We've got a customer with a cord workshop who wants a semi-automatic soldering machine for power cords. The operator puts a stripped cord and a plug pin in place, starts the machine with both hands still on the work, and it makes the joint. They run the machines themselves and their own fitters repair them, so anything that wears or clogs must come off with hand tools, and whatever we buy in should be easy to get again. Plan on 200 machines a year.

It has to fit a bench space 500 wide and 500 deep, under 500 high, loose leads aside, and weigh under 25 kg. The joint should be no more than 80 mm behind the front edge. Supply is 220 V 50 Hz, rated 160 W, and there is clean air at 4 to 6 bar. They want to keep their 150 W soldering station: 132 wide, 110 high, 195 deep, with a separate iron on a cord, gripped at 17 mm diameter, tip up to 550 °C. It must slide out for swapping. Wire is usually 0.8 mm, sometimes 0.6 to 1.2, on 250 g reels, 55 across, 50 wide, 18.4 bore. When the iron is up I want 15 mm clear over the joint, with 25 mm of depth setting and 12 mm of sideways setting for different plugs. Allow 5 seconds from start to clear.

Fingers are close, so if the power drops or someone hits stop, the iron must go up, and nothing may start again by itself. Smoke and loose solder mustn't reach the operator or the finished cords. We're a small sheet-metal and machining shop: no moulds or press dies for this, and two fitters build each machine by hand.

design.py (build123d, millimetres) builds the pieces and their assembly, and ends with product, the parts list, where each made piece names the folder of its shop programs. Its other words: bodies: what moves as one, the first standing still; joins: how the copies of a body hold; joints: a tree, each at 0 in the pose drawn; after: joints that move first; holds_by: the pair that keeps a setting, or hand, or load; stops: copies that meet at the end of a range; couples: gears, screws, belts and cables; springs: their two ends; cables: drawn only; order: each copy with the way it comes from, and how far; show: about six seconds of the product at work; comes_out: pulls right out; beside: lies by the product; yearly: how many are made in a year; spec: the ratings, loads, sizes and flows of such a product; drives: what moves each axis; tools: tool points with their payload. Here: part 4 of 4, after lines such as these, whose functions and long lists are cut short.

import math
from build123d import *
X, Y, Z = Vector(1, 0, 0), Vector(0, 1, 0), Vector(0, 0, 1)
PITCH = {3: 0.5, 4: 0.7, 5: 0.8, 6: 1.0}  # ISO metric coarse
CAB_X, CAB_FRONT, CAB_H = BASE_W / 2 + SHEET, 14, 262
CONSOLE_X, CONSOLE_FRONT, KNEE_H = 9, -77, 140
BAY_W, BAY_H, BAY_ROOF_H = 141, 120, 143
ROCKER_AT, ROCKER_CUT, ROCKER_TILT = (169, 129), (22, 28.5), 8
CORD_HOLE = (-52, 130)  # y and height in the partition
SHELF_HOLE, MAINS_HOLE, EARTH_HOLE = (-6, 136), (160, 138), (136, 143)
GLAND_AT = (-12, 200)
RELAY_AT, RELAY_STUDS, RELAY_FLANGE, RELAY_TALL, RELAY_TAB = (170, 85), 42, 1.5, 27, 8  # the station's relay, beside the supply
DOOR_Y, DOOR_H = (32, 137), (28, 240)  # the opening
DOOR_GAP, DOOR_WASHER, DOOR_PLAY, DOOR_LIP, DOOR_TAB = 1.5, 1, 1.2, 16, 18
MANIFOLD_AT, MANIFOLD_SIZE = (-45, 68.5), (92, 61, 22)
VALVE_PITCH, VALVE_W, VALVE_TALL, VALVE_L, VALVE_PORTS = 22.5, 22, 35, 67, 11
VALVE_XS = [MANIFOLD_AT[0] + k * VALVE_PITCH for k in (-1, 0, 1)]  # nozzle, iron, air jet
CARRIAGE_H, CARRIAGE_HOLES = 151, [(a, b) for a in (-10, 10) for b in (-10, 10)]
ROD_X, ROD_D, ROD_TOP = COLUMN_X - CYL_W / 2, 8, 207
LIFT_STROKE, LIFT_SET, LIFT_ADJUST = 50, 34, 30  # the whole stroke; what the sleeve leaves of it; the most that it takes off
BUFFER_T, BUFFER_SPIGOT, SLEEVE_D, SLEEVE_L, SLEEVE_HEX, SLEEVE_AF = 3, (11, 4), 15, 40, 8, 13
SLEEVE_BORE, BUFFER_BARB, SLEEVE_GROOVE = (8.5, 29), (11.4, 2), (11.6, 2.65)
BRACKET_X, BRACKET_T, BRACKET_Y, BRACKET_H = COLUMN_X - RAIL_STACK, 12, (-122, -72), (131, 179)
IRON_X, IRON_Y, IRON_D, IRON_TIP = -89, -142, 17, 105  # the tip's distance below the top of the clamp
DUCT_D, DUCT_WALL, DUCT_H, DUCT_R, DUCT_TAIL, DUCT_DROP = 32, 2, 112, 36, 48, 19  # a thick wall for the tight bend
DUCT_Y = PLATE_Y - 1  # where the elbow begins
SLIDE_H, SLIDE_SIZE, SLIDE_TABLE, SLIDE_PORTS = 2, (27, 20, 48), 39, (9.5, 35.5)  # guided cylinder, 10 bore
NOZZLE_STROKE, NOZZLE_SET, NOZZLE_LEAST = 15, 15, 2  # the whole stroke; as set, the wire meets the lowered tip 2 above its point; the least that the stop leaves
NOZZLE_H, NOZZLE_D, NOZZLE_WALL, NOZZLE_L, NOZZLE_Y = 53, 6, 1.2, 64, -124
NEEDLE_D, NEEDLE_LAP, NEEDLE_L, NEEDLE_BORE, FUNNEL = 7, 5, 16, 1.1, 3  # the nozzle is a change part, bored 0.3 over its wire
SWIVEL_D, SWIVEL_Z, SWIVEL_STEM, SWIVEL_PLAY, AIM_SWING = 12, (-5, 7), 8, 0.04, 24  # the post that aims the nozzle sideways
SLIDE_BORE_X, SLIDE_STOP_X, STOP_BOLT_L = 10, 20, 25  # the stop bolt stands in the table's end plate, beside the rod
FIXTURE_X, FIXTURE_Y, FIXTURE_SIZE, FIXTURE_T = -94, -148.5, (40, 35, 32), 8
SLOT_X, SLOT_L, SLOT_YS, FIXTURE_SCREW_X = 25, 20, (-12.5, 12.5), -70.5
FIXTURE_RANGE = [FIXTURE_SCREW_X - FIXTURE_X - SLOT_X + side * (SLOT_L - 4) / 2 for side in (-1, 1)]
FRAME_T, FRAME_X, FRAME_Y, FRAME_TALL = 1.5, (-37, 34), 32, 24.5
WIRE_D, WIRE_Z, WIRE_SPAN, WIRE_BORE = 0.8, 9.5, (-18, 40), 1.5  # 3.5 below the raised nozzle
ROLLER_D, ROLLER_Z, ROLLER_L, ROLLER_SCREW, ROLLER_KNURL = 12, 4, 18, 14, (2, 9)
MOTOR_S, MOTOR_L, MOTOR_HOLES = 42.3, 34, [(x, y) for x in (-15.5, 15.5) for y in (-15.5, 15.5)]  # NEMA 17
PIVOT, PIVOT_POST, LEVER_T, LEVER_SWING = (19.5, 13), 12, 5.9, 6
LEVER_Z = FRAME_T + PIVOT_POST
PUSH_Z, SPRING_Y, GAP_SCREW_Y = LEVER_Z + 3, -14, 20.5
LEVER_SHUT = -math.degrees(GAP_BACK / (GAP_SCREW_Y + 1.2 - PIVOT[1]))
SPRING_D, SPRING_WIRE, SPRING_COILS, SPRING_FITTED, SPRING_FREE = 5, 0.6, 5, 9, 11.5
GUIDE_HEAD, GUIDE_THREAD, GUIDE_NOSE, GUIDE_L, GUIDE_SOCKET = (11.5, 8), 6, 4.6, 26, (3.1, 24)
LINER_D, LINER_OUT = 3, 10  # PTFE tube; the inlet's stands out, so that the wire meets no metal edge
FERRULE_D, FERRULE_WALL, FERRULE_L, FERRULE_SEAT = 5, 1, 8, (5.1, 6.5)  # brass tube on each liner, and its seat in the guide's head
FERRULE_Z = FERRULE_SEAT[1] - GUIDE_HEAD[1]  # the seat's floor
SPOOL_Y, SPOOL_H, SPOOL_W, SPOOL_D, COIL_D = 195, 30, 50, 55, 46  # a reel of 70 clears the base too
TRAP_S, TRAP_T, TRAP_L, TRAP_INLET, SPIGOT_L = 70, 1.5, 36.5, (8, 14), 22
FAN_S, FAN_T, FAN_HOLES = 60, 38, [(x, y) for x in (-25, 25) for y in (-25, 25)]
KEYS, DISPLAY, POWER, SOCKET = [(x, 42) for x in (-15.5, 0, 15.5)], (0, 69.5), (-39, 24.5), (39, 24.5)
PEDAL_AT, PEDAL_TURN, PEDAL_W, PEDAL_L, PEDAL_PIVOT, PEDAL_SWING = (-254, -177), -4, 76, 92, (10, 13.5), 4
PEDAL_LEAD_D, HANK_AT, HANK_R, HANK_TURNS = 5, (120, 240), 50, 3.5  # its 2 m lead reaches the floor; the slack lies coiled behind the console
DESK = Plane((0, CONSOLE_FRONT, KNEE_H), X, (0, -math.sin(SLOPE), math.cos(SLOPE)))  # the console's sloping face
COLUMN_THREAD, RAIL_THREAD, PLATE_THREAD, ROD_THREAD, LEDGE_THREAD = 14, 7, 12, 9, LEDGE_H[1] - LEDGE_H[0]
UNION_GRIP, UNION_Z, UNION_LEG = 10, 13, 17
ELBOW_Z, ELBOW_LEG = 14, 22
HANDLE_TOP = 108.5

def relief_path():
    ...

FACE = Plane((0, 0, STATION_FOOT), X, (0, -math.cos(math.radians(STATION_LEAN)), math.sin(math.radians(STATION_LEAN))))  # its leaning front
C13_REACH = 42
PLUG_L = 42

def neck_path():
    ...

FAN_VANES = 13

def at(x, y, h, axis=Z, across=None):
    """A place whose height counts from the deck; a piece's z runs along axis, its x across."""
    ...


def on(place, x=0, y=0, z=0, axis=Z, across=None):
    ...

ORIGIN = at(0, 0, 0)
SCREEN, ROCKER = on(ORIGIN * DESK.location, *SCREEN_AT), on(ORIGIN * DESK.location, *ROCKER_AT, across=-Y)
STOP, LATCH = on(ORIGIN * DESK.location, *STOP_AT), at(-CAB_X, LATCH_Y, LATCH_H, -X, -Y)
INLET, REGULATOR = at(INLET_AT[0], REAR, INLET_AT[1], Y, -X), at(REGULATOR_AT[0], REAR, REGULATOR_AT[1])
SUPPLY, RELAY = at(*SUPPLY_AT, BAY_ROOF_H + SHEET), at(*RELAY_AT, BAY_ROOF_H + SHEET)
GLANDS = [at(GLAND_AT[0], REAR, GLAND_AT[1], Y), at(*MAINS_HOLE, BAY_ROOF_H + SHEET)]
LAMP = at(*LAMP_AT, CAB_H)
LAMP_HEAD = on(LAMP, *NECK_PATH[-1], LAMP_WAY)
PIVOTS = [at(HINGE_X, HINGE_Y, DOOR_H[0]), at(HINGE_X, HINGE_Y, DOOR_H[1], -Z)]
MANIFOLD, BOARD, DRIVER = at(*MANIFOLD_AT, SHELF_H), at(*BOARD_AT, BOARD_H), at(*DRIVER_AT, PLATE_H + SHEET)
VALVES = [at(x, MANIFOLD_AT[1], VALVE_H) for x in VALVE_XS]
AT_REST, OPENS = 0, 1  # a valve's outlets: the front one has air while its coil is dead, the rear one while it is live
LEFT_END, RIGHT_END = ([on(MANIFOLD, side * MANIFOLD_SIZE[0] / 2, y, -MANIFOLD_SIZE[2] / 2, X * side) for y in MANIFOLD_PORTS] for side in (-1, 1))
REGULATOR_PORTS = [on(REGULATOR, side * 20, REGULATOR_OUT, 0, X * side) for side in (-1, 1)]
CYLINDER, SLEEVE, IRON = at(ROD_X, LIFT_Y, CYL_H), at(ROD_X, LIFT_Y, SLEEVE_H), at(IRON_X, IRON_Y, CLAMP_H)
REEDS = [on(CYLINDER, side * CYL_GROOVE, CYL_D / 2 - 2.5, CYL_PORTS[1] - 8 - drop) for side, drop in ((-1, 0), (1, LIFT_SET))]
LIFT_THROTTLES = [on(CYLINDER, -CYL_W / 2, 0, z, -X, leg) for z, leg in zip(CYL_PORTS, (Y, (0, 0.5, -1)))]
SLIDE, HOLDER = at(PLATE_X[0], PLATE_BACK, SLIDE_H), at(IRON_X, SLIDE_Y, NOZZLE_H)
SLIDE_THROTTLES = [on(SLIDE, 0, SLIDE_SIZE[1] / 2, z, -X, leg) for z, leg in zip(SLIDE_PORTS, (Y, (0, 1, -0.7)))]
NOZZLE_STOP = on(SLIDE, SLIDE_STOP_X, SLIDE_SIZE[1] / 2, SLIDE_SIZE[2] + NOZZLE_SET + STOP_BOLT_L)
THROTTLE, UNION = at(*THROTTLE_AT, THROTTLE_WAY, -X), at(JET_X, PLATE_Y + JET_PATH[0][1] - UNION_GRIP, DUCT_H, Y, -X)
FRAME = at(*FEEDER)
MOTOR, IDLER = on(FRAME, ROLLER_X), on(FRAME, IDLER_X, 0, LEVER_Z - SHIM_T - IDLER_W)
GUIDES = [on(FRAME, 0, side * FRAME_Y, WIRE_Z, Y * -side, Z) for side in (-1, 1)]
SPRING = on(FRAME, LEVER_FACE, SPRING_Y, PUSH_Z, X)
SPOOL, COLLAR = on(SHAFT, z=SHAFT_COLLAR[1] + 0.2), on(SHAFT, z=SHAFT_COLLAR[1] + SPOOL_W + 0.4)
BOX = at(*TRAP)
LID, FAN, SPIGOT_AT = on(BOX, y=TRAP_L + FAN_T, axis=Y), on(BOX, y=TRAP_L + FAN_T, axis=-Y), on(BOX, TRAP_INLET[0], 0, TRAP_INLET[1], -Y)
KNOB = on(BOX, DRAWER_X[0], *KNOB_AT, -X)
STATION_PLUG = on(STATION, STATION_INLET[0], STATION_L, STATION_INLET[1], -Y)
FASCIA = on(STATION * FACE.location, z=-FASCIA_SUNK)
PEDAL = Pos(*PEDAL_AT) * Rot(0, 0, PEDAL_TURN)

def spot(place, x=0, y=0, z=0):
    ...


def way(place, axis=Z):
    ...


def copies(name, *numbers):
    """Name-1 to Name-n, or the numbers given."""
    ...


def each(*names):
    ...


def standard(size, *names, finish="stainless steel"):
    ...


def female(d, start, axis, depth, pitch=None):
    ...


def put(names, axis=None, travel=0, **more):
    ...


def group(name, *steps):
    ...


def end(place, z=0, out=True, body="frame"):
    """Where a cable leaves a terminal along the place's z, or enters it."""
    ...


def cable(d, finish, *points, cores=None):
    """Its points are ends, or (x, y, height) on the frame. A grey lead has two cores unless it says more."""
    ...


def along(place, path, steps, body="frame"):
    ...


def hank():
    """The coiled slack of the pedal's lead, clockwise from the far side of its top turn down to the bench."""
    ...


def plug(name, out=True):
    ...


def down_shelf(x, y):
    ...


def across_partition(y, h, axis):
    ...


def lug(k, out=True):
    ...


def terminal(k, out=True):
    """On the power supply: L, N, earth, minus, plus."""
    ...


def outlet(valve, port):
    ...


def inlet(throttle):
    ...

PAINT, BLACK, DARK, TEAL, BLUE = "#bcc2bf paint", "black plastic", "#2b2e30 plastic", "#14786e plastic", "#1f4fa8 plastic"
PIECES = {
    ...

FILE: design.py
    **standard("CLINCH M3", "Gap nut", "Inlet nut", "Knob nut", finish="zinc steel"), **standard("CLINCH M4", "Cover nut", "Trap nut", "Manifold nut", "Regulator nut", finish="zinc steel"),
    **standard("CLINCH M5", "Pinch nut", finish="zinc steel"), **standard("STANDOFF M3x10", "Board standoff", finish="zinc steel"),
    **standard("STUD M3x8", "Driver stud", "Relay stud", finish="zinc steel"), **standard("STUD M4x8", "Earth stud", finish="zinc steel")}
PIECES["Carriage bracket"]["threads"] = [female(6, (ROD_X - BRACKET_X, 0, BRACKET_H[1] - CARRIAGE_H), -Z, ROD_THREAD)]
PIECES["Stop sleeve"]["threads"] = [female(6, (0, 0, SLEEVE_L), -Z, SLEEVE_L - SLEEVE_BORE[1])]

HANDLE = each("Iron handle", "Iron grip", "Iron cap", "Strain relief")
HEATER = each("Iron ring nut", "Iron barrel", "Iron sleeve nut", "Iron heater", "Iron tip")
CARRIAGE = ["Carriage-1", *copies("Carriage cap", 2)]
STATION_PARTS = [*each("Station case", "Station bezel", "Station fascia", "Station display", "Station switch", "Station socket", "Station control board", "Station inverter", "Station transformer"),
                 *copies("Bezel screw", 4), *copies("Station key", 3)]
JET_THROTTLE = ["Jet throttle-1", "Jet throttle needle-1", *copies("Jet throttle collar", 2)]
PEDAL_PARTS = [*each("Pedal base", "Pedal treadle"), *copies("Pedal screw", 2)]
FITTED = {"Pedal base-1": PEDAL_PARTS[2:], "Regulator-1": each("Regulator gauge", "Regulator bowl"), "Jet throttle-1": JET_THROTTLE[1:], "Carriage-1": CARRIAGE[1:],
          **{f"Valve cap-{k}": copies("Valve cap screw", 2 * k - 1, 2 * k) for k in (1, 2, 3)}}
SLEEVE_TURNS = 360 * (LIFT_STROKE - LIFT_SET) / PITCH[6]
STOP_TURNS = [360 * (mm - NOZZLE_SET) / PITCH[5] for mm in (NOZZLE_LEAST, NOZZLE_STROKE)]  # the wire at 51 to 38 above the deck
PINCH_TURNS = [360 * mm / PITCH[5] for mm in (-1.5, 2)]  # 6 to 29 N on the wire; 16 N as drawn
GAP_TURNS = [-360 * 15 / PITCH[3], 360]  # as drawn it suits 0.6 to 1.2 mm wire; it unscrews right out
FEED, RETRACT = 12, 3  # mm of wire for a joint, and drawn back after it
FEED_TURN = 360 / (math.pi * ROLLER_D)  # degrees of the roller for a millimetre


def throttles(name):
    return [put([f"{name} needle-{k}", f"{name}-{k}", f"{name} collar-{k}"], -X, 30) for k in (1, 2)]


# Thread-locking compound goes on the rail, carriage, arm, holder, idler, lever pivot, door pivot, roller and cam screws.
# Column and duct plate stand on their dowels while the base is turned up, once, for everything that goes in from below.
ORDER = [
    put("Base-1"), put(copies("Dowel", 4), Z, 15),
    group("lift cylinder", put(each("Lift cylinder", "Lift rod")), put("Rod nut-1", -Z, 20)),
    group("stop sleeve", put("Stop sleeve-1"), put("Buffer-1", -Z, 10)),
    group("column", put("Column-1"), put(["Rail-1", *CARRIAGE], -X, 20), put(copies("Rail screw", 1, 2, 5), -X, 25),
          put(copies("Rail screw", 3, 4), -X, 25, aside={name: [0, 0, -52] for name in CARRIAGE}),
          put("Carriage bracket-1", -X, 20), put(copies("Carriage screw", 4), -X, 30), put("@lift cylinder", Z, 50), put(copies("Cylinder washer", 2), -X, 10), put(copies("Cylinder screw", 2), -X, 60),
          *throttles("Lift flow valve"), put(copies("Reed switch", 2), Z, 80), put("@stop sleeve", Z, 85), put("Sleeve locknut-1", Z, 40),
          put("Iron clamp-1", -Y, 30), put(copies("Arm washer", 2), Z, 10), put(copies("Arm screw", 2), Z, 30), put(HANDLE, Z, 40), put(HEATER, -Z, 30), put("Clamp screw-1", -X, 30)),
    group("nozzle", put("Nozzle tube-1"), put("Nozzle tip-1", -Y, 10)),
    group("jet", put("Air jet-1"), put("Jet sleeve-1", Y, 25)),
    group("duct plate", put("Duct plate-1"), put(each("Nozzle cylinder", "Nozzle table"), Y, 10), put(copies("Nozzle cylinder screw", 2), Y, 35), *throttles("Nozzle flow valve"),
          put("Nozzle stop locknut-1", Z, 10), put("Nozzle stop-1", Z, 30), put("Nozzle holder-1", Y, 30), put(copies("Holder screw", 2), X, 50),
          put("Nozzle swivel-1", Z, 15), put(each("Aim screw", "Aim screw tip"), X, 10), put("@nozzle", -Y, 80), put("Nozzle set screw-1", Z, 10),
          put("Duct-1", -Y, 60), put("Duct set screw-1", Z, 10), put("@jet", path=[[0, -24, 0], [-20, -40, 0]]), put("Jet set screw-1", Z, 25), put("Jet union-1", Y, 15)),
    put("@column", Z, 20), put("@duct plate", path=[[0, 0, 7], [-120, 0, 0]]),
    put(copies("Column screw", 2), -Z, 40), put(copies("Duct plate screw", 2), -Z, 40), *(put([f"Foot-{k}", f"Foot washer-{k}"], -Z, 20) for k in range(1, 5)), put(copies("Foot screw", 4), -Z, 30),
    put("Fixture-1", -Y, 70), put(copies("Fixture washer", 2), Z, 10), put(copies("Fixture screw", 2), Z, 25),

    put(copies("Feeder pillar", 4), Z, 15),
    group("lever", put("Pinch lever-1"), put("Spring pin-1", X, 10), put("Idler shim-1", -Z, 5), put(["Idler-1", "Idler inner ring-1"], -Z, 10), put("Idler shim-2", -Z, 5), put("Idler screw-1", -Z, 20)),
    group("pinch screw", put("Pinch screw-1"), put("Pinch locknut-1", -X, 12)),
    group("inlet liner", put("Inlet liner-1"), put("Liner ferrule-2", -Y, 30)),
    group("feeder", put("Feeder frame-1"), put(each("Pinch nut", "Gap nut"), -X, 5), put("Lever post-1", Z, 35), put("Lever post nut-1", -Z, 15),
          put(each("Feed motor", "Feed motor shaft"), -Z, 30), put(copies("Motor screw", 4), Z, 35),
          put("@lever", turn={"at": spot(FRAME, 0, -FRAME_Y, LEVER_Z), "axis": [1, 0, 0], "angle": 15}, path=[[0, 16, 4.3], [0, 0, 30]]), put("Lever pivot-1", Z, 25), put("Drive roller-1", Z, 30), put("Roller set screw-1", Y, 8),
          put("Guide nut-1", Z, 25), put("Guide nut-2", Z, 25), put("Wire guide-1", -Y, 30), put("Wire guide-2", Y, 30), put("Liner ferrule-1", -Y, 30), put("@inlet liner", Y, 30), put(copies("Tube thumb screw", 2), Z, 20),
          put("Pinch spring-1", path=[[1.4, 0, 0], [0, 0, 20]]), put("@pinch screw", X, 20)),
    put("@feeder", Z, 70), put(copies("Feeder screw", 4), Z, 35), put("Gap screw-1", X, 20), put("Gap locknut-1", X, 10), put("Solder wire-1", Y, 80),
    group("trap box", put("Trap box-1"), put(copies("Trap nut", 4), -Y, 10)),
    group("trap", put("Trap stand-1"), put("@trap box", Y, 40), put("Trap spigot-1", -Y, 10), put(each("Fan", "Fan rotor"), Y, 10), put("Trap lid-1", Y, 10), put(copies("Fan screw", 4), Y, 50)),
    group("drawer", put("Dross drawer-1"), put("Knob nut-1", X, 5), put("Drawer knob-1", -X, 10), put("Filter pad-1", Z, 70)),
    group("hose", put("Hose-1"), put("Hose clip-1", -Y, 20), put("Hose clip-2", Y, 20)),
    put("@hose", Y, 25), put("@trap", Y, 60), put(copies("Trap screw", 2), Z, 20), put("@drawer", -X, 75),
    group("spool", put("Spool stand-1"), put("Spool shaft-1", X, 10), put("Shaft screw-1", -X, 20)),
    put("@spool", X, 30), put(copies("Stand screw", 2), Z, 20), *(put(name, Z, 15) for name in ("Toothed washer-7", "Earth terminal-7", "Earth screw-1")),

    group("electrical plate", put("Electrical plate-1"), put(copies("Manifold nut", 4), Z, 10), put(copies("Board standoff", 4) + copies("Driver stud", 2), -Z, 15),
          put("Distribution board-1", Z, 10), put(copies("Board screw", 4), Z, 15), put("Stepper driver-1", Z, 15), put(copies("Driver nut", 2), Z, 40)),
    group("valves", put("Manifold-1"), *(put([f"Valve-{k}", f"Valve cap-{k}", f"Valve coil-{k}", *copies("Valve cap screw", 2 * k - 1, 2 * k)], -Z, 45) for k in (1, 2, 3)),
          put(copies("Valve screw", 6), -Z, 50), put([*copies("Nozzle fitting", 2), *copies("Small fitting", 3), "Outlet plug-1"], -Z, 20),
          put(["Supply fitting-1", *copies("Manifold plug", 2)], -X, 15), put(["Manifold plug-3", *copies("Silencer", 2)], X, 15)),
    group("shelf", put("Shelf-1"), put(copies("Cover nut", 4, 5), -Y, 10)),
    group("bay roof", put("Bay roof-1"), put(copies("Cover nut", 6, 7), -Y, 10), put(copies("Earth stud", 5) + copies("Relay stud", 2), -Z, 20)),
    group("door", put("Door-1"), put(each("Latch", "Latch button", "Latch handle"), -X, 20), put("Latch cam-1", X, 10), put("Cam screw-1", X, 15)),
    group("left wall", put("Left wall-1"), put("Pivot nut-1", -Z, 10), put("Pivot nut-2", Z, 10)),
    group("cabinet", put("Hood-1"), put("Lamp nut-1", -Z, 15), put(copies("Cover nut", 3), -Y, 10), put("@left wall", -X, 30), put("Right wall-1", X, 10),
          put("@shelf", -Z, 280), put("Sill-1", X, 20), put("Partition-1", -Z, 270), put("@bay roof", -Z, 180),
          put(copies("Large grommet", 2), X, 10), put(["Small grommet-1", "Large grommet-3"], Z, 10), put("Cord gland-1", path=[[0, 0, 30], [0, 40, 0]]), put("Gland nut-2", -Z, 15),
          put(each("Lamp root", "Gooseneck", "Lamp head", "Lamp bezel", "Lamp lens"), Z, 20), put(copies("Door washer", 2), -X, 20),
          put("@door", turn={"at": spot(ORIGIN, -CAB_X, DOOR_Y[0] + DOOR_GAP), "axis": [0, 0, 1], "angle": 15}, path=[[-2.7, 10, 0], [-40, 0, 0]]),  # its cam is hooked behind the frame
          put("Door pivot-1", Z, 20), put("Door pivot-2", -Z, 20),
          put("@electrical plate", path=[[0, 0, 22], [0, 150, 0]]), put("@valves", -Z, 180), put(copies("Manifold screw", 4), -Z, 80),
          put("Power supply-1", path=[[0, 0, 20], [0, 120, 0]]), put(copies("Supply washer", 4), -Z, 10), put(copies("Supply screw", 4), -Z, 20),
          put("Station relay-1", path=[[0, 0, 26], [0, 120, 0]]), put(copies("Relay nut", 2), Z, 40),
          *(put(copies(name, 5), path=[[0, 0, 12], [0, -16, 0], [0, 0, 90]]) for name in ("Toothed washer", "Earth terminal", "Earth nut")),  # through the screen's cut-out
          put(each("Touchscreen PLC", "Screen glass"), DESK.z_dir, 40), put(each("Mains switch", "Mains switch rocker"), DESK.z_dir, 35),
          put(each("Stop button", "Stop button head"), DESK.z_dir, 20), put("Stop button nut-1", -DESK.z_dir, 20), put("Stop contacts-1", -DESK.z_dir, 10)),
    put("@cabinet", Z, 200), put(copies("Skirt screw", 1, 2), -X, 15), put(copies("Skirt screw", 3, 4), X, 15),
    group("rear cover", put("Rear cover-1"), put(copies("Inlet nut", 2) + copies("Regulator nut", 2), -Y, 10), put("Earth stud-6", Y, 15),
          *(put(f"{name}-6", -Y, 15) for name in ("Toothed washer", "Earth terminal", "Earth nut")), put("Mains inlet-1", Y, 40), put(copies("Inlet screw", 2), Y, 15),
          put("Pedal gland-1", Y, 15), put("Gland nut-1", -Y, 15), put(each("Regulator", "Regulator bowl", "Regulator gauge"), Y, 10), put(copies("Regulator screw", 2), Y, 70),
          put("Regulator fitting-1", -X, 15), put("Regulator fitting-2", X, 15)),
    put("@rear cover", Y, 50), put(copies("Cover screw", 9), Y, 20),
    group("station", put(STATION_PARTS), put("Station plug-1", Y, 20)),
    put("@station", -Y, 230), put(each("Iron plug", "Iron plug boot"), FACE.z_dir, 15), put(JET_THROTTLE, -X, 50), put(PEDAL_PARTS, Z, 40),
    put(each("Spool", "Solder coil"), X, 65), put("Spool collar-1", X, 20), put("Collar thumb screw-1", Z, 20)]

# Electrics
#   220 V 50 Hz, 201 W before losses while the iron heats up, with a hot tip to be measured: C14 inlet, T2A fuse in the live core -> two-pole lit rocker -> the 24 V supply, and through the stop button's
#     second NC contact and the station relay the station (150 W while it heats up); 0.75 mm2. The rocker on the desk cuts everything, and the iron rises.
#     Earth: a star of five studs on the welded cabinet, one lead to a terminal: inlet, rear cover, supply, base, station's cord -> the iron's tip.
#     The station's cord is gripped by a gland and ends in a C13 plug; its loop lets the station be drawn right out.
#     The rear cover opens by 90 mm on its own earth lead; live and neutral are longer, and the inlet's earth is the longest.
#   24 V 3.2 A from the supply -> distribution board, 3 A fuse -> touchscreen PLC 0.2 A, lamp 0.13 A.
#   24 V behind the stop button's first NC contact and the board's self-holding relay -> stepper driver 0.6 A (set to 1.3 A a phase), fan 0.75 A and
#     three valve coils, 0.13 A each, and the station relay's coil, 0.04 A, with freewheel diodes. The stop or a power cut drops the relay, and releasing the button starts nothing:
#     input X3 ends the cycle, and only the screen's reset key pulls the relay in again, by a pulse of Y5.
#   Feed motor: driver, four-core lead through the shelf; step and direction come from the PLC over the board. It has no brake or encoder.
#   Valves: PLC outputs Y2 to Y4, a two-core lead each. Pedal and the reed switches "up" and "down": PLC inputs X0 to X2.
#   Iron: the station's inverter and its thermocouple input, five-core silicone cord with a GX16 plug.
#   Air, 4 to 6 bar: filter-regulator -> 8 mm tube -> manifold -> 4 mm tubes to the iron's cylinder and the jet, 6 mm to the nozzle's.
#     The outlets that have air at rest go to the cylinders' lower ports, and the jet's is plugged: with the coils dead, iron and nozzle are held up and the jet is shut.
TUBE, GREY, CORE = "black plastic", "dark grey rubber", 2.4
ROCKER_TABS = [[on(ROCKER, x, y, -26, -Z) for y in (-5.5, 5.5)] for x in (0, 10)]
INLET_TABS = [on(INLET, x, y, -32, -Z) for x, y in ((7, 3), (-7, 3), (0, 7))]
CABLES = [
    # the iron's cord, bundled on the deck
    cable(5, "black rubber", end(IRON, -26, body="iron slide"), *along(on(IRON, z=HANDLE_TOP), relief_path(), 2, "iron slide"),
          ["iron slide", spot(ORIGIN, -48, -119, 305)], (-24, -103, 264), (-20, -51, 222), (-15, -42, 165), (CONSOLE_X, *CORD_HOLE, X), (33, -74, 106), (23, -100, 61), (45, -135, 20),
          (71, -174, 5), (86, -215, 4), (101, -202, 4), (98, -153, 5), (100, -114, 22), (89, -103, 35), (77, -110, 23), (92, -126, 10), (117, -148, 4), (149, -145, 4), (164, -156, 4),
          (138, -177, 9), (110, -174, 11), (104, -141, 17), (96, -124, 35), (79, -116, 44), (66, -124, 31), (83, -143, 13), (85, -190, 10), (95, -212, 9), (121, -198, 9), (153, -173, 5),
          (131, -162, 4), (96, -156, 10), (76, -124, 6), (66, -104, 16), (83, -100, 13), (94, -150, 17), (122, -194, 4), (150, -200, 4), (183, -165, 6), (193, -140, 25), (177, -124, 37),
          end(on(FASCIA, *SOCKET), PLUG_L, False), cores=5),
    cable(1.6, BLACK, (107, -146, 9), (92, -160, 4), (88, -152, 18), (104, -140, 22), (110, -134, 14), (116, -135, 14), (117, -138, 3)),  # its twist tie
    # mains
    cable(CORE, "brown plastic", end(INLET_TABS[0]), (84, 100, 224), (62, 102, 236), (58, 122, 244), (85, 128, 246), (122, 100, 242), (140, 60, 228), end(ROCKER_TABS[0][0], out=False)),
    cable(CORE, "blue plastic", end(INLET_TABS[1]), (100, 96, 224), (78, 98, 238), (72, 122, 249), (98, 132, 251), (132, 104, 247), (155, 62, 230), end(ROCKER_TABS[0][1], out=False)),
    cable(CORE, "brown plastic", end(ROCKER_TABS[1][0]), (135, 42, 195), terminal(0, False)),
    cable(CORE, "blue plastic", end(ROCKER_TABS[1][1]), (145, 52, 195), terminal(1, False)),
    cable(CORE, "green plastic", end(INLET_TABS[2]), (92, 104, 212), (62, 104, 196), (52, 124, 190), (34, 128, 186), (24, 108, 184), (44, 84, 184), (50, 66, 184), (30, 52, 184), (26, 30, 176), (48, 18, 156), *lug(0, False)),
    cable(CORE, "green plastic", *lug(5), (118, 138, 226), (126, 112, 220), (152, 84, 222), (176, 62, 206), (150, 40, 178), (108, 24, 166), (88, 12, 156), *lug(1, False)),
    cable(CORE, "green plastic", *lug(2), (104, 20, 154), (111, 34, 178), (112, 56, 182), terminal(2, False)),
    cable(CORE, "green plastic", *lug(3), (124, 18, 149), (136, 40, 148), (137, 100, 149), (136, 128, 160), (*EARTH_HOLE, BAY_ROOF_H, -Z), (124, 147, 100), (116, 146, 30), *lug(6, False)),
    cable(CORE, "green plastic", *lug(4), (142, 20, 149), (148, 60, 150), (134, 104, 162), (140, 140, 176), (152, 145, 182), end(GLANDS[1], 22, False)),
    cable(CORE, "brown plastic", terminal(0), (118, 57, 190), end(on(STOP, 5, 10, -47, -Z), out=False)),
    cable(CORE, "brown plastic", end(on(STOP, 5, -10, -47, -Z)), (122, 50, 202), (148, 68, 205), end(on(RELAY, -8, -9, RELAY_TALL + RELAY_TAB), out=False)),
    cable(CORE, "brown plastic", end(on(RELAY, -8, 9, RELAY_TALL + RELAY_TAB)), (163, 116, 200), end(GLANDS[1], 22, False)),
    cable(CORE, "blue plastic", terminal(1), (128, 74, 180), (132, 112, 178), (144, 142, 183), end(GLANDS[1], 22, False)),
    cable(6, "black rubber", end(GLANDS[1], 22, False), end(GLANDS[1], -8, False), (162, 118, 116), (164, 60, 108), (158, 8, 108), (138, -4, 112), (122, 20, 115), (126, 70, 116), (142, 114, 118),
          end(on(STATION_PLUG, 0, C13_REACH, -10, Y), out=False), cores=3),
    # 24 V
    cable(CORE, "red plastic", terminal(4), (80, 88, 203), across_partition(1.5, -4.8, -X), plug("supply", False)),
    cable(CORE, BLACK, terminal(3), (80, 82, 203), across_partition(-1.5, -4.8, -X), plug("supply", False)),
    cable(4, GREY, plug("stop"), across_partition(4.5, 1.5, X), (74, 80, 215), end(on(STOP, -5, 10, -47, -Z), out=False)),
    cable(3, GREY, plug("station"), across_partition(-5.3, -2, X), (60, 70, 195), (112, 73, 196), (148, 85, 200), end(on(RELAY, 8, 0, RELAY_TALL), out=False)),
    cable(6, GREY, plug("controller"), (-28, 58, 208), across_partition(-2.5, 2.5, X), (60, 68, 205), (92, 35, 186), end(on(SCREEN, 0, 25, -30, -Z), out=False), cores=12),
    cable(4, GREY, plug("driver"), (-93, 56, 203), end(on(DRIVER, 23, -24, 18), out=False), cores=6),
    cable(3, GREY, plug("lamp"), (-100, 35, 222), (-155, 38, 226), end(LAMP, -10), *along(LAMP, neck_path(), 8), end(LAMP_HEAD, 20), end(LAMP_HEAD, 56)),
    cable(4, GREY, end(on(DRIVER, 23, 22, 18)), (-60, 118, 232), down_shelf(0, 0), (-6, 130, 70), (-6, 100, 15), (-20, 69, 5), (-72, 66, 7), end(on(MOTOR, 0, MOTOR_S / 2 + 6, 5 - MOTOR_L, Y), out=False), cores=4),
    *(cable(3, GREY, plug(name), (x / 2 - 5, 125, h), down_shelf(*gap), (SHELF_HOLE[0] + gap[0], SHELF_HOLE[1] + gap[1], 105, -Z), ((x + SHELF_HOLE[0] + gap[0]) / 2, 134, 100 + x / 2),
            end(on(valve, 0, VALVE_L / 2 + 29, -VALVE_TALL - 4, -Z), out=False))
      for name, valve, x, gap, h in zip(("nozzle", "iron", "jet"), VALVES, VALVE_XS, ((-2.5, 4), (2.5, 4), (4.8, 0)), (218, 211, 204))),

    cable(3, GREY, plug("fan"), (-24, 124, 197), down_shelf(-4.8, 0), (-12, 145, 143), (-40, 190, 125), (-95, 218, 90), end(on(FAN, FAN_S / 2, 0, FAN_VANES / 2, X), out=False)),
    *(cable(3, GREY, plug(name), (-50, 108, h), down_shelf(x, -4), (x - 3, 105, 128), (x - 1, 30, 128), (x - 20, -15, 170), (spot(reed)[0], -48, rise), end(on(reed, 0, 2.4, -6, Y), out=False))
      for name, reed, x, h, rise in zip(("up", "down"), REEDS, (-2.5, 2.5), (222, 227), (257, 231))),
    cable(PEDAL_LEAD_D, GREY, plug("pedal"), (-20, 96, 200), (-20, 68, 196), (-18, 52, 214), (-16, 68, 232), (-14, 98, 230), (-12, 120, 208), (GLAND_AT[0], 140, GLAND_AT[1], Y), (GLAND_AT[0], 180, GLAND_AT[1], Y),
          (5, 222, 165), (30, 260, 75), (62, 284, 12), *hank(), (20, 200, -22), (-70, 226, -22, -X), (-140, 228, -8), (-200, 205, 12), (-225, 150, 18), (-237, 90, 5),
          (-243, 30, -2), (-229, -5, -9), (-240, -38, -9), end(on(PEDAL, 0, PEDAL_L - 12, 9, Y), 18, False), end(on(PEDAL, 0, PEDAL_L - 12, 9, Y), -8, False)),
    # air
    cable(8, TUBE, end(REGULATOR_PORTS[0], 0), end(REGULATOR_PORTS[0], 14), (-30, 180, 124), (-75, 175, 147, -X), (-105, 140, 149, -Y), end(on(LEFT_END[1], 8, 0, ELBOW_Z, X), out=False)),
    cable(6, TUBE, *outlet(0, AT_REST), (-52, 58, 62), (-38, 48, 36), (-34, 18, 13), (-50, -16, 5), (-90, -24, 5), (-139, -23, 9, -X), *inlet(SLIDE_THROTTLES[0])),
    cable(6, TUBE, *outlet(0, OPENS), (-50, 76, 60), (-29, 58, 32), (-25, 20, 18), (-45, -12, 15), (-90, -14, 12), (-138, -10, 12, -X), *inlet(SLIDE_THROTTLES[1])),
    cable(4, TUBE, *outlet(1, AT_REST), (-36, 45, 58), (-20, 20, 38), (-4, -12, 55), (0, -26, 100), (-6, -30, 160), (-25, -35, 195), (-60, -42, 211), *inlet(LIFT_THROTTLES[0])),
    cable(4, TUBE, *outlet(1, OPENS), (-34, 72, 58), (-12, 38, 34), (0, 0, 55), (2, -18, 100), (-8, -23, 165), (-35, -32, 205), (-52, -62, 240), *inlet(LIFT_THROTTLES[1])),
    cable(4, TUBE, *outlet(2, OPENS), (-17, 70, 48), (-14, 22, 10), (-40, -28, 3), (-100, -34, 2.5), (-160, -32, 2.5, -X), end(THROTTLE, -22), end(THROTTLE, -6)),
    cable(4, TUBE, end(THROTTLE, 6), end(THROTTLE, 22), (-158, -42, 100), end(on(UNION, UNION_LEG, 0, UNION_Z, X), 4, False), end(on(UNION, UNION_LEG, 0, UNION_Z, X), -11, False)),
    # solder: from the reel into the inlet's PTFE liner, in a second liner to the nozzle, and out of its tip
    cable(WIRE_D, "tin", end(on(SPOOL, (COIL_D + WIRE_D) / 2, 0, SPOOL_W / 2, Y)), *(end(GUIDES[1], -GUIDE_HEAD[1] - z) for z in (LINER_OUT, 0))),
    cable(LINER_D, "white plastic", end(GUIDES[0], GUIDE_SOCKET[1] - GUIDE_HEAD[1], False), end(GUIDES[0], FERRULE_Z - FERRULE_L, False),
          *(end(at(IRON_X, NOZZLE_Y, NOZZLE_H, Y), z, False, "nozzle") for z in (NOZZLE_L, NEEDLE_LAP + 0.5))),
    cable(WIRE_D, "tin", *(end(at(IRON_X, NOZZLE_Y, NOZZLE_H, -Y), z, body="nozzle") for z in (-NEEDLE_LAP, NOZZLE_Y - IRON_Y - RETRACT)))]

product = {
    "name": "Semi-automatic power cord soldering machine",
    "yearly": 200,
    "pieces": PIECES,
    "bodies": {
        "frame": ["Base-1"],
        "iron slide": [*CARRIAGE, *each("Carriage bracket", "Lift rod", "Rod nut", "Iron clamp", "Clamp screw"), *copies("Carriage screw", 4), *copies("Arm washer", 2), *copies("Arm screw", 2), *HANDLE, *HEATER],
        "stop sleeve": each("Stop sleeve", "Buffer"),
        "sleeve locknut": each("Sleeve locknut"),
        "nozzle slide": [*each("Nozzle table", "Nozzle holder", "Aim screw", "Aim screw tip", "Nozzle stop locknut"), *copies("Holder screw", 2)],
        "nozzle": each("Nozzle swivel", "Nozzle set screw", "Nozzle tube", "Nozzle tip"),
        "nozzle stop": each("Nozzle stop"),
        "feed roller": each("Feed motor shaft", "Drive roller", "Roller set screw"),
        "wire": each("Solder wire"),
        "pinch screw": each("Pinch screw"),
        "gap screw": each("Gap screw"),
        "pinch lever": [*each("Pinch lever", "Spring pin", "Idler inner ring", "Idler screw"), *copies("Idler shim", 2)],
        "idler": each("Idler"),
        "spool": each("Spool", "Solder coil"),
        "fan rotor": each("Fan rotor"),
        "drawer": each("Dross drawer", "Knob nut", "Drawer knob", "Filter pad"),
        "fixture": each("Fixture"),
        "door": each("Door", "Latch", "Latch button"),
        "latch": each("Latch handle", "Latch cam", "Cam screw"),
        "treadle": each("Pedal treadle"),
        "rocker": each("Mains switch rocker"),
        "stop head": each("Stop button head")},
    "joins": [
        *([f"{a}-1", f"{b}-1", "weld"] for a, b in (("Left wall", "Hood"), ("Right wall", "Hood"), ("Partition", "Hood"), ("Sill", "Left wall"), ("Shelf", "Hood"), ("Shelf", "Left wall"),
                                                    ("Shelf", "Partition"), ("Bay roof", "Partition"), ("Bay roof", "Right wall"), ("Trap box", "Trap stand"), ("Trap spigot", "Trap stand"))),
        ["Lamp nut-1", "Hood-1", "weld"], *([name, "Left wall-1", "weld"] for name in copies("Pivot nut", 2)),  # projection welds
        *([name, f"{holder}-1", "press"] for holder, names in {  # nuts, studs and standoffs are self-clinching: the sheet flows into an undercut
            "Base": copies("Dowel", 4), "Hood": copies("Cover nut", 3), "Shelf": copies("Cover nut", 4, 5), "Rear cover": [*copies("Inlet nut", 2), *copies("Regulator nut", 2), "Earth stud-6"],
            "Electrical plate": copies("Manifold nut", 4) + copies("Board standoff", 4) + copies("Driver stud", 2), "Bay roof": copies("Earth stud", 5) + copies("Relay stud", 2) + copies("Cover nut", 6, 7), "Trap box": copies("Trap nut", 4),
            "Feeder frame": each("Pinch nut", "Gap nut"), "Pinch lever": ["Spring pin-1"], "Stop sleeve": ["Buffer-1"], "Dross drawer": ["Knob nut-1"]}.items() for name in names),
        ["Nozzle tip-1", "Nozzle tube-1", "braze"], ["Jet sleeve-1", "Air jet-1", "solder"], ["Liner ferrule-2", "Inlet liner-1", "crimp"], ["Iron handle-1", "Iron clamp-1", "clamp"],
        ["Station plug-1", "Station case-1", "press"],  # held by its contact springs
        ["Jet union-1", "Air jet-1", "press"],  # pushed in and held by the union's collet
        *([name, holder, "press"] for holder, names in FITTED.items() for name in names),  # screwed together by their makers, inside one bought unit
        *([name, "Lift cylinder-1", "clamp"] for name in copies("Reed switch", 2)), *([name, "Hose-1", "clamp"] for name in copies("Hose clip", 2)),
        ["Hose-1", "Duct-1", "press"], ["Hose-1", "Trap spigot-1", "press"],
        ["Touchscreen PLC-1", "Hood-1", "snap"], ["Mains switch-1", "Hood-1", "snap"], ["Stop contacts-1", "Stop button-1", "clamp"],
        ["Latch-1", "Door-1", "snap"],  # drawn tight by a bracket of its own behind the door
        ["Station case-1", "Base-1", "rests"]],
    "joints": [
        {"name": "iron lift", "type": "slide", "on": "frame", "moves": "iron slide", "at": spot(CYLINDER), "axis": [0, 0, -1], "range": [0, LIFT_STROKE],
         "after": {"locknut": SLEEVE_TURNS, "depth stop": SLEEVE_TURNS, "fixture": FIXTURE_RANGE[0]}},  # the whole stroke: sleeve backed off, fixture aside
        {"name": "locknut", "type": "screw", "on": "iron slide", "moves": "sleeve locknut", "at": spot(SLEEVE), "axis": [0, 0, 1], "pitch": PITCH[6], "range": [0, SLEEVE_TURNS],
         "holds_by": ["Sleeve locknut-1", "Stop sleeve-1"]},  # it also follows the sleeve down
        {"name": "depth stop", "type": "screw", "on": "iron slide", "moves": "stop sleeve", "at": spot(SLEEVE), "axis": [0, 0, 1], "pitch": PITCH[6], "range": [SLEEVE_TURNS - 360 * LIFT_ADJUST / PITCH[6], SLEEVE_TURNS],
         "after": {"locknut": SLEEVE_TURNS}, "holds_by": ["Sleeve locknut-1", "Stop sleeve-1"]},
        {"name": "nozzle lift", "type": "slide", "on": "frame", "moves": "nozzle slide", "at": spot(SLIDE, SLIDE_BORE_X, SLIDE_SIZE[1] / 2), "axis": [0, 0, -1], "range": [0, NOZZLE_STROKE],
         "after": {"nozzle stop": STOP_TURNS[1], "fixture": FIXTURE_RANGE[0]}},
        {"name": "nozzle stop", "type": "screw", "on": "nozzle slide", "moves": "nozzle stop", "at": spot(NOZZLE_STOP), "axis": [0, 0, 1], "pitch": PITCH[5], "range": STOP_TURNS,
         "holds_by": ["Nozzle stop locknut-1", "Nozzle stop-1"]},
        {"name": "nozzle aim", "type": "hinge", "on": "nozzle slide", "moves": "nozzle", "at": spot(HOLDER), "axis": [0, 0, 1], "range": [-AIM_SWING, AIM_SWING],
         "holds_by": ["Aim screw tip-1", "Nozzle swivel-1"]},  # a degree moves the wire 1.4 mm at the iron; the window's sides end it
        {"name": "solder feed", "type": "hinge", "on": "frame", "moves": "feed roller", "at": spot(MOTOR), "axis": [0, 0, -1]},
        {"name": "wire", "type": "slide", "on": "frame", "moves": "wire", "at": spot(FRAME, 0, 0, WIRE_Z), "axis": [0, -1, 0], "range": [-RETRACT, WIRE_SPAN[1] + FEED], "comes_out": True},
        {"name": "pinch lever", "type": "hinge", "on": "frame", "moves": "pinch lever", "at": spot(FRAME, *PIVOT, LEVER_Z), "axis": [0, 0, 1], "range": [LEVER_SHUT, LEVER_SWING],
         "after": {"solder feed": (WIRE_SPAN[1] + FEED) * FEED_TURN}},  # at 0 it lies on the wire; it reaches the gap screw only when that has run out
        {"name": "pinch screw", "type": "screw", "on": "frame", "moves": "pinch screw", "at": spot(SPRING), "axis": [-1, 0, 0], "pitch": PITCH[5], "range": PINCH_TURNS,
         "holds_by": ["Pinch locknut-1", "Pinch screw-1"]},
        {"name": "gap screw", "type": "screw", "on": "frame", "moves": "gap screw", "at": spot(FRAME, FRAME_X[1], GAP_SCREW_Y, PUSH_Z), "axis": [-1, 0, 0], "pitch": PITCH[3], "range": GAP_TURNS,
         "after": {"pinch lever": LEVER_SWING}, "holds_by": ["Gap locknut-1", "Gap screw-1"], "comes_out": True},
        {"name": "idler", "type": "hinge", "on": "pinch lever", "moves": "idler", "at": spot(IDLER), "axis": [0, 0, 1]},
        {"name": "spool", "type": "hinge", "on": "frame", "moves": "spool", "at": spot(SPOOL), "axis": [1, 0, 0], "holds_by": "load"},
        {"name": "fan", "type": "hinge", "on": "frame", "moves": "fan rotor", "at": spot(FAN), "axis": [0, 1, 0]},
        {"name": "drawer", "type": "slide", "on": "frame", "moves": "drawer", "at": spot(KNOB), "axis": [-1, 0, 0], "range": [0, TRAP_S], "comes_out": True,
         "holds_by": ["Filter pad-1", "Trap box-1"]},
        {"name": "fixture", "type": "slide", "on": "frame", "moves": "fixture", "at": spot(ORIGIN, FIXTURE_SCREW_X, FIXTURE_Y), "axis": [1, 0, 0], "range": FIXTURE_RANGE,
         "holds_by": ["Fixture washer-1", "Fixture-1"]},
        {"name": "door", "type": "hinge", "on": "frame", "moves": "door", "at": spot(PIVOTS[0]), "axis": [0, 0, -1], "range": [0, 100], "after": {"latch": 90}, "holds_by": "hand"},
        {"name": "latch", "type": "hinge", "on": "door", "moves": "latch", "at": spot(LATCH), "axis": [-1, 0, 0], "range": [0, 90], "holds_by": ["Latch handle-1", "Latch-1"]},  # its button first lets the handle swing out
        {"name": "pedal", "type": "hinge", "on": "frame", "moves": "treadle", "at": spot(PEDAL, 0, *PEDAL_PIVOT), "axis": way(PEDAL, -X), "range": [0, PEDAL_SWING],
         "holds_by": ["Pedal treadle-1", "Pedal base-1"]},  # by the return spring inside the bought switch
        {"name": "mains switch", "type": "hinge", "on": "frame", "moves": "rocker", "at": spot(ROCKER, z=1.1), "axis": way(ROCKER, -Y), "range": [0, 2 * ROCKER_TILT],
         "holds_by": ["Mains switch rocker-1", "Mains switch-1"]},
        {"name": "stop button", "type": "slide", "on": "frame", "moves": "stop head", "at": spot(STOP), "axis": way(STOP, -Z), "range": [0, 5], "holds_by": ["Stop button head-1", "Stop button-1"]}],
    "stops": [
        {"joint": "iron lift", "at": 0, "between": ["Lift rod-1", "Lift cylinder-1"]},
        {"joint": "iron lift", "at": LIFT_STROKE, "between": ["Buffer-1", "Lift cylinder-1"]},
        {"joint": "nozzle lift", "at": 0, "between": ["Nozzle table-1", "Nozzle cylinder-1"]},
        {"joint": "nozzle lift", "at": NOZZLE_STROKE, "between": ["Nozzle stop-1", "Nozzle cylinder-1"]},
        *({"joint": "nozzle aim", "at": side * AIM_SWING, "between": ["Nozzle tube-1", "Duct plate-1"]} for side in (-1, 1)),
        {"joint": "pinch lever", "at": LEVER_SHUT, "between": ["Pinch lever-1", "Gap screw-1"]},
        {"joint": "pinch lever", "at": LEVER_SWING, "between": ["Pinch lever-1", "Feeder frame-1"]},
        {"joint": "drawer", "at": 0, "between": ["Dross drawer-1", "Trap box-1"]},
        {"joint": "door", "at": 0, "between": ["Door-1", "Shelf-1"]},
        *({"joint": "fixture", "at": limit, "between": ["Fixture-1", "Fixture screw-1"]} for limit in FIXTURE_RANGE)],
    "couples": [
        {"follows": "wire", "drive": "solder feed", "between": ["Solder wire-1", "Drive roller-1"], "friction": True},
        {"follows": "idler", "drive": "wire", "between": ["Idler-1", "Solder wire-1"], "friction": True}],
    "springs": [{"copy": "Pinch spring-1", "from": ["pinch lever", spot(SPRING)], "to": ["pinch screw", spot(SPRING, z=SPRING_FITTED)]}],
    "drives": [  # cylinders: the ring area at 4 and 6 bar; stepper: half of its holding torque, for 24 mm of wire a second
        {"joint": "iron lift", "by": ["Lift cylinder-1", "Lift rod-1"], "rated": 105, "peak": 158, "speed": 150},
        {"joint": "nozzle lift", "by": ["Nozzle cylinder-1", "Nozzle table-1"], "rated": 26, "peak": 39, "speed": 100},
        {"joint": "solder feed", "by": ["Feed motor-1", "Feed motor shaft-1"], "rated": 0.13, "peak": 0.26, "speed": 230},
        {"joint": "fan", "by": ["Fan-1", "Fan rotor-1"], "rated": 0.007, "peak": 0.009, "speed": 105000}],
    "tools": [{"on": "Iron tip-1", "at": spot(IRON, z=-IRON_TIP), "payload_kg": 0}],  # it carries only its iron
    "cables": CABLES,
    "order": ORDER,
    "beside": PEDAL_PARTS,
    "show": [
        {"move": {"pedal": PEDAL_SWING}, "seconds": 0.4},
        {"move": {"nozzle lift": NOZZLE_SET, "pedal": 0}, "seconds": 0.7},
        {"move": {"iron lift": LIFT_SET}, "seconds": 1},
        {"move": {"solder feed": FEED * FEED_TURN, "spool": math.degrees(2 * FEED / COIL_D), "fan": 1440}, "seconds": 1.5, "steady": True},
        {"move": {"solder feed": (FEED - RETRACT) * FEED_TURN}, "seconds": 0.6},
        {"move": {"iron lift": 0}, "seconds": 1},
        {"move": {"nozzle lift": 0}, "seconds": 0.7}],
    "spec": {"grams": 20000, "volts": 220, "watts": 160,
             "hot": {"Iron tip-1": 550, "Iron heater-1": 550},  # the station's highest setting
             "flows": [{"of": "air", "bar": 6, "in": spot(REGULATOR_PORTS[1], z=5), "out": spot(MANIFOLD, 0, 0, -MANIFOLD_SIZE[2] / 2), "bore": 4},
                       {"of": "air", "bar": 0, "in": spot(ORIGIN, IRON_X, DUCT_Y, DUCT_H), "out": spot(BOX, TRAP_INLET[0], 8, TRAP_INLET[1]), "bore": 25}]},
}
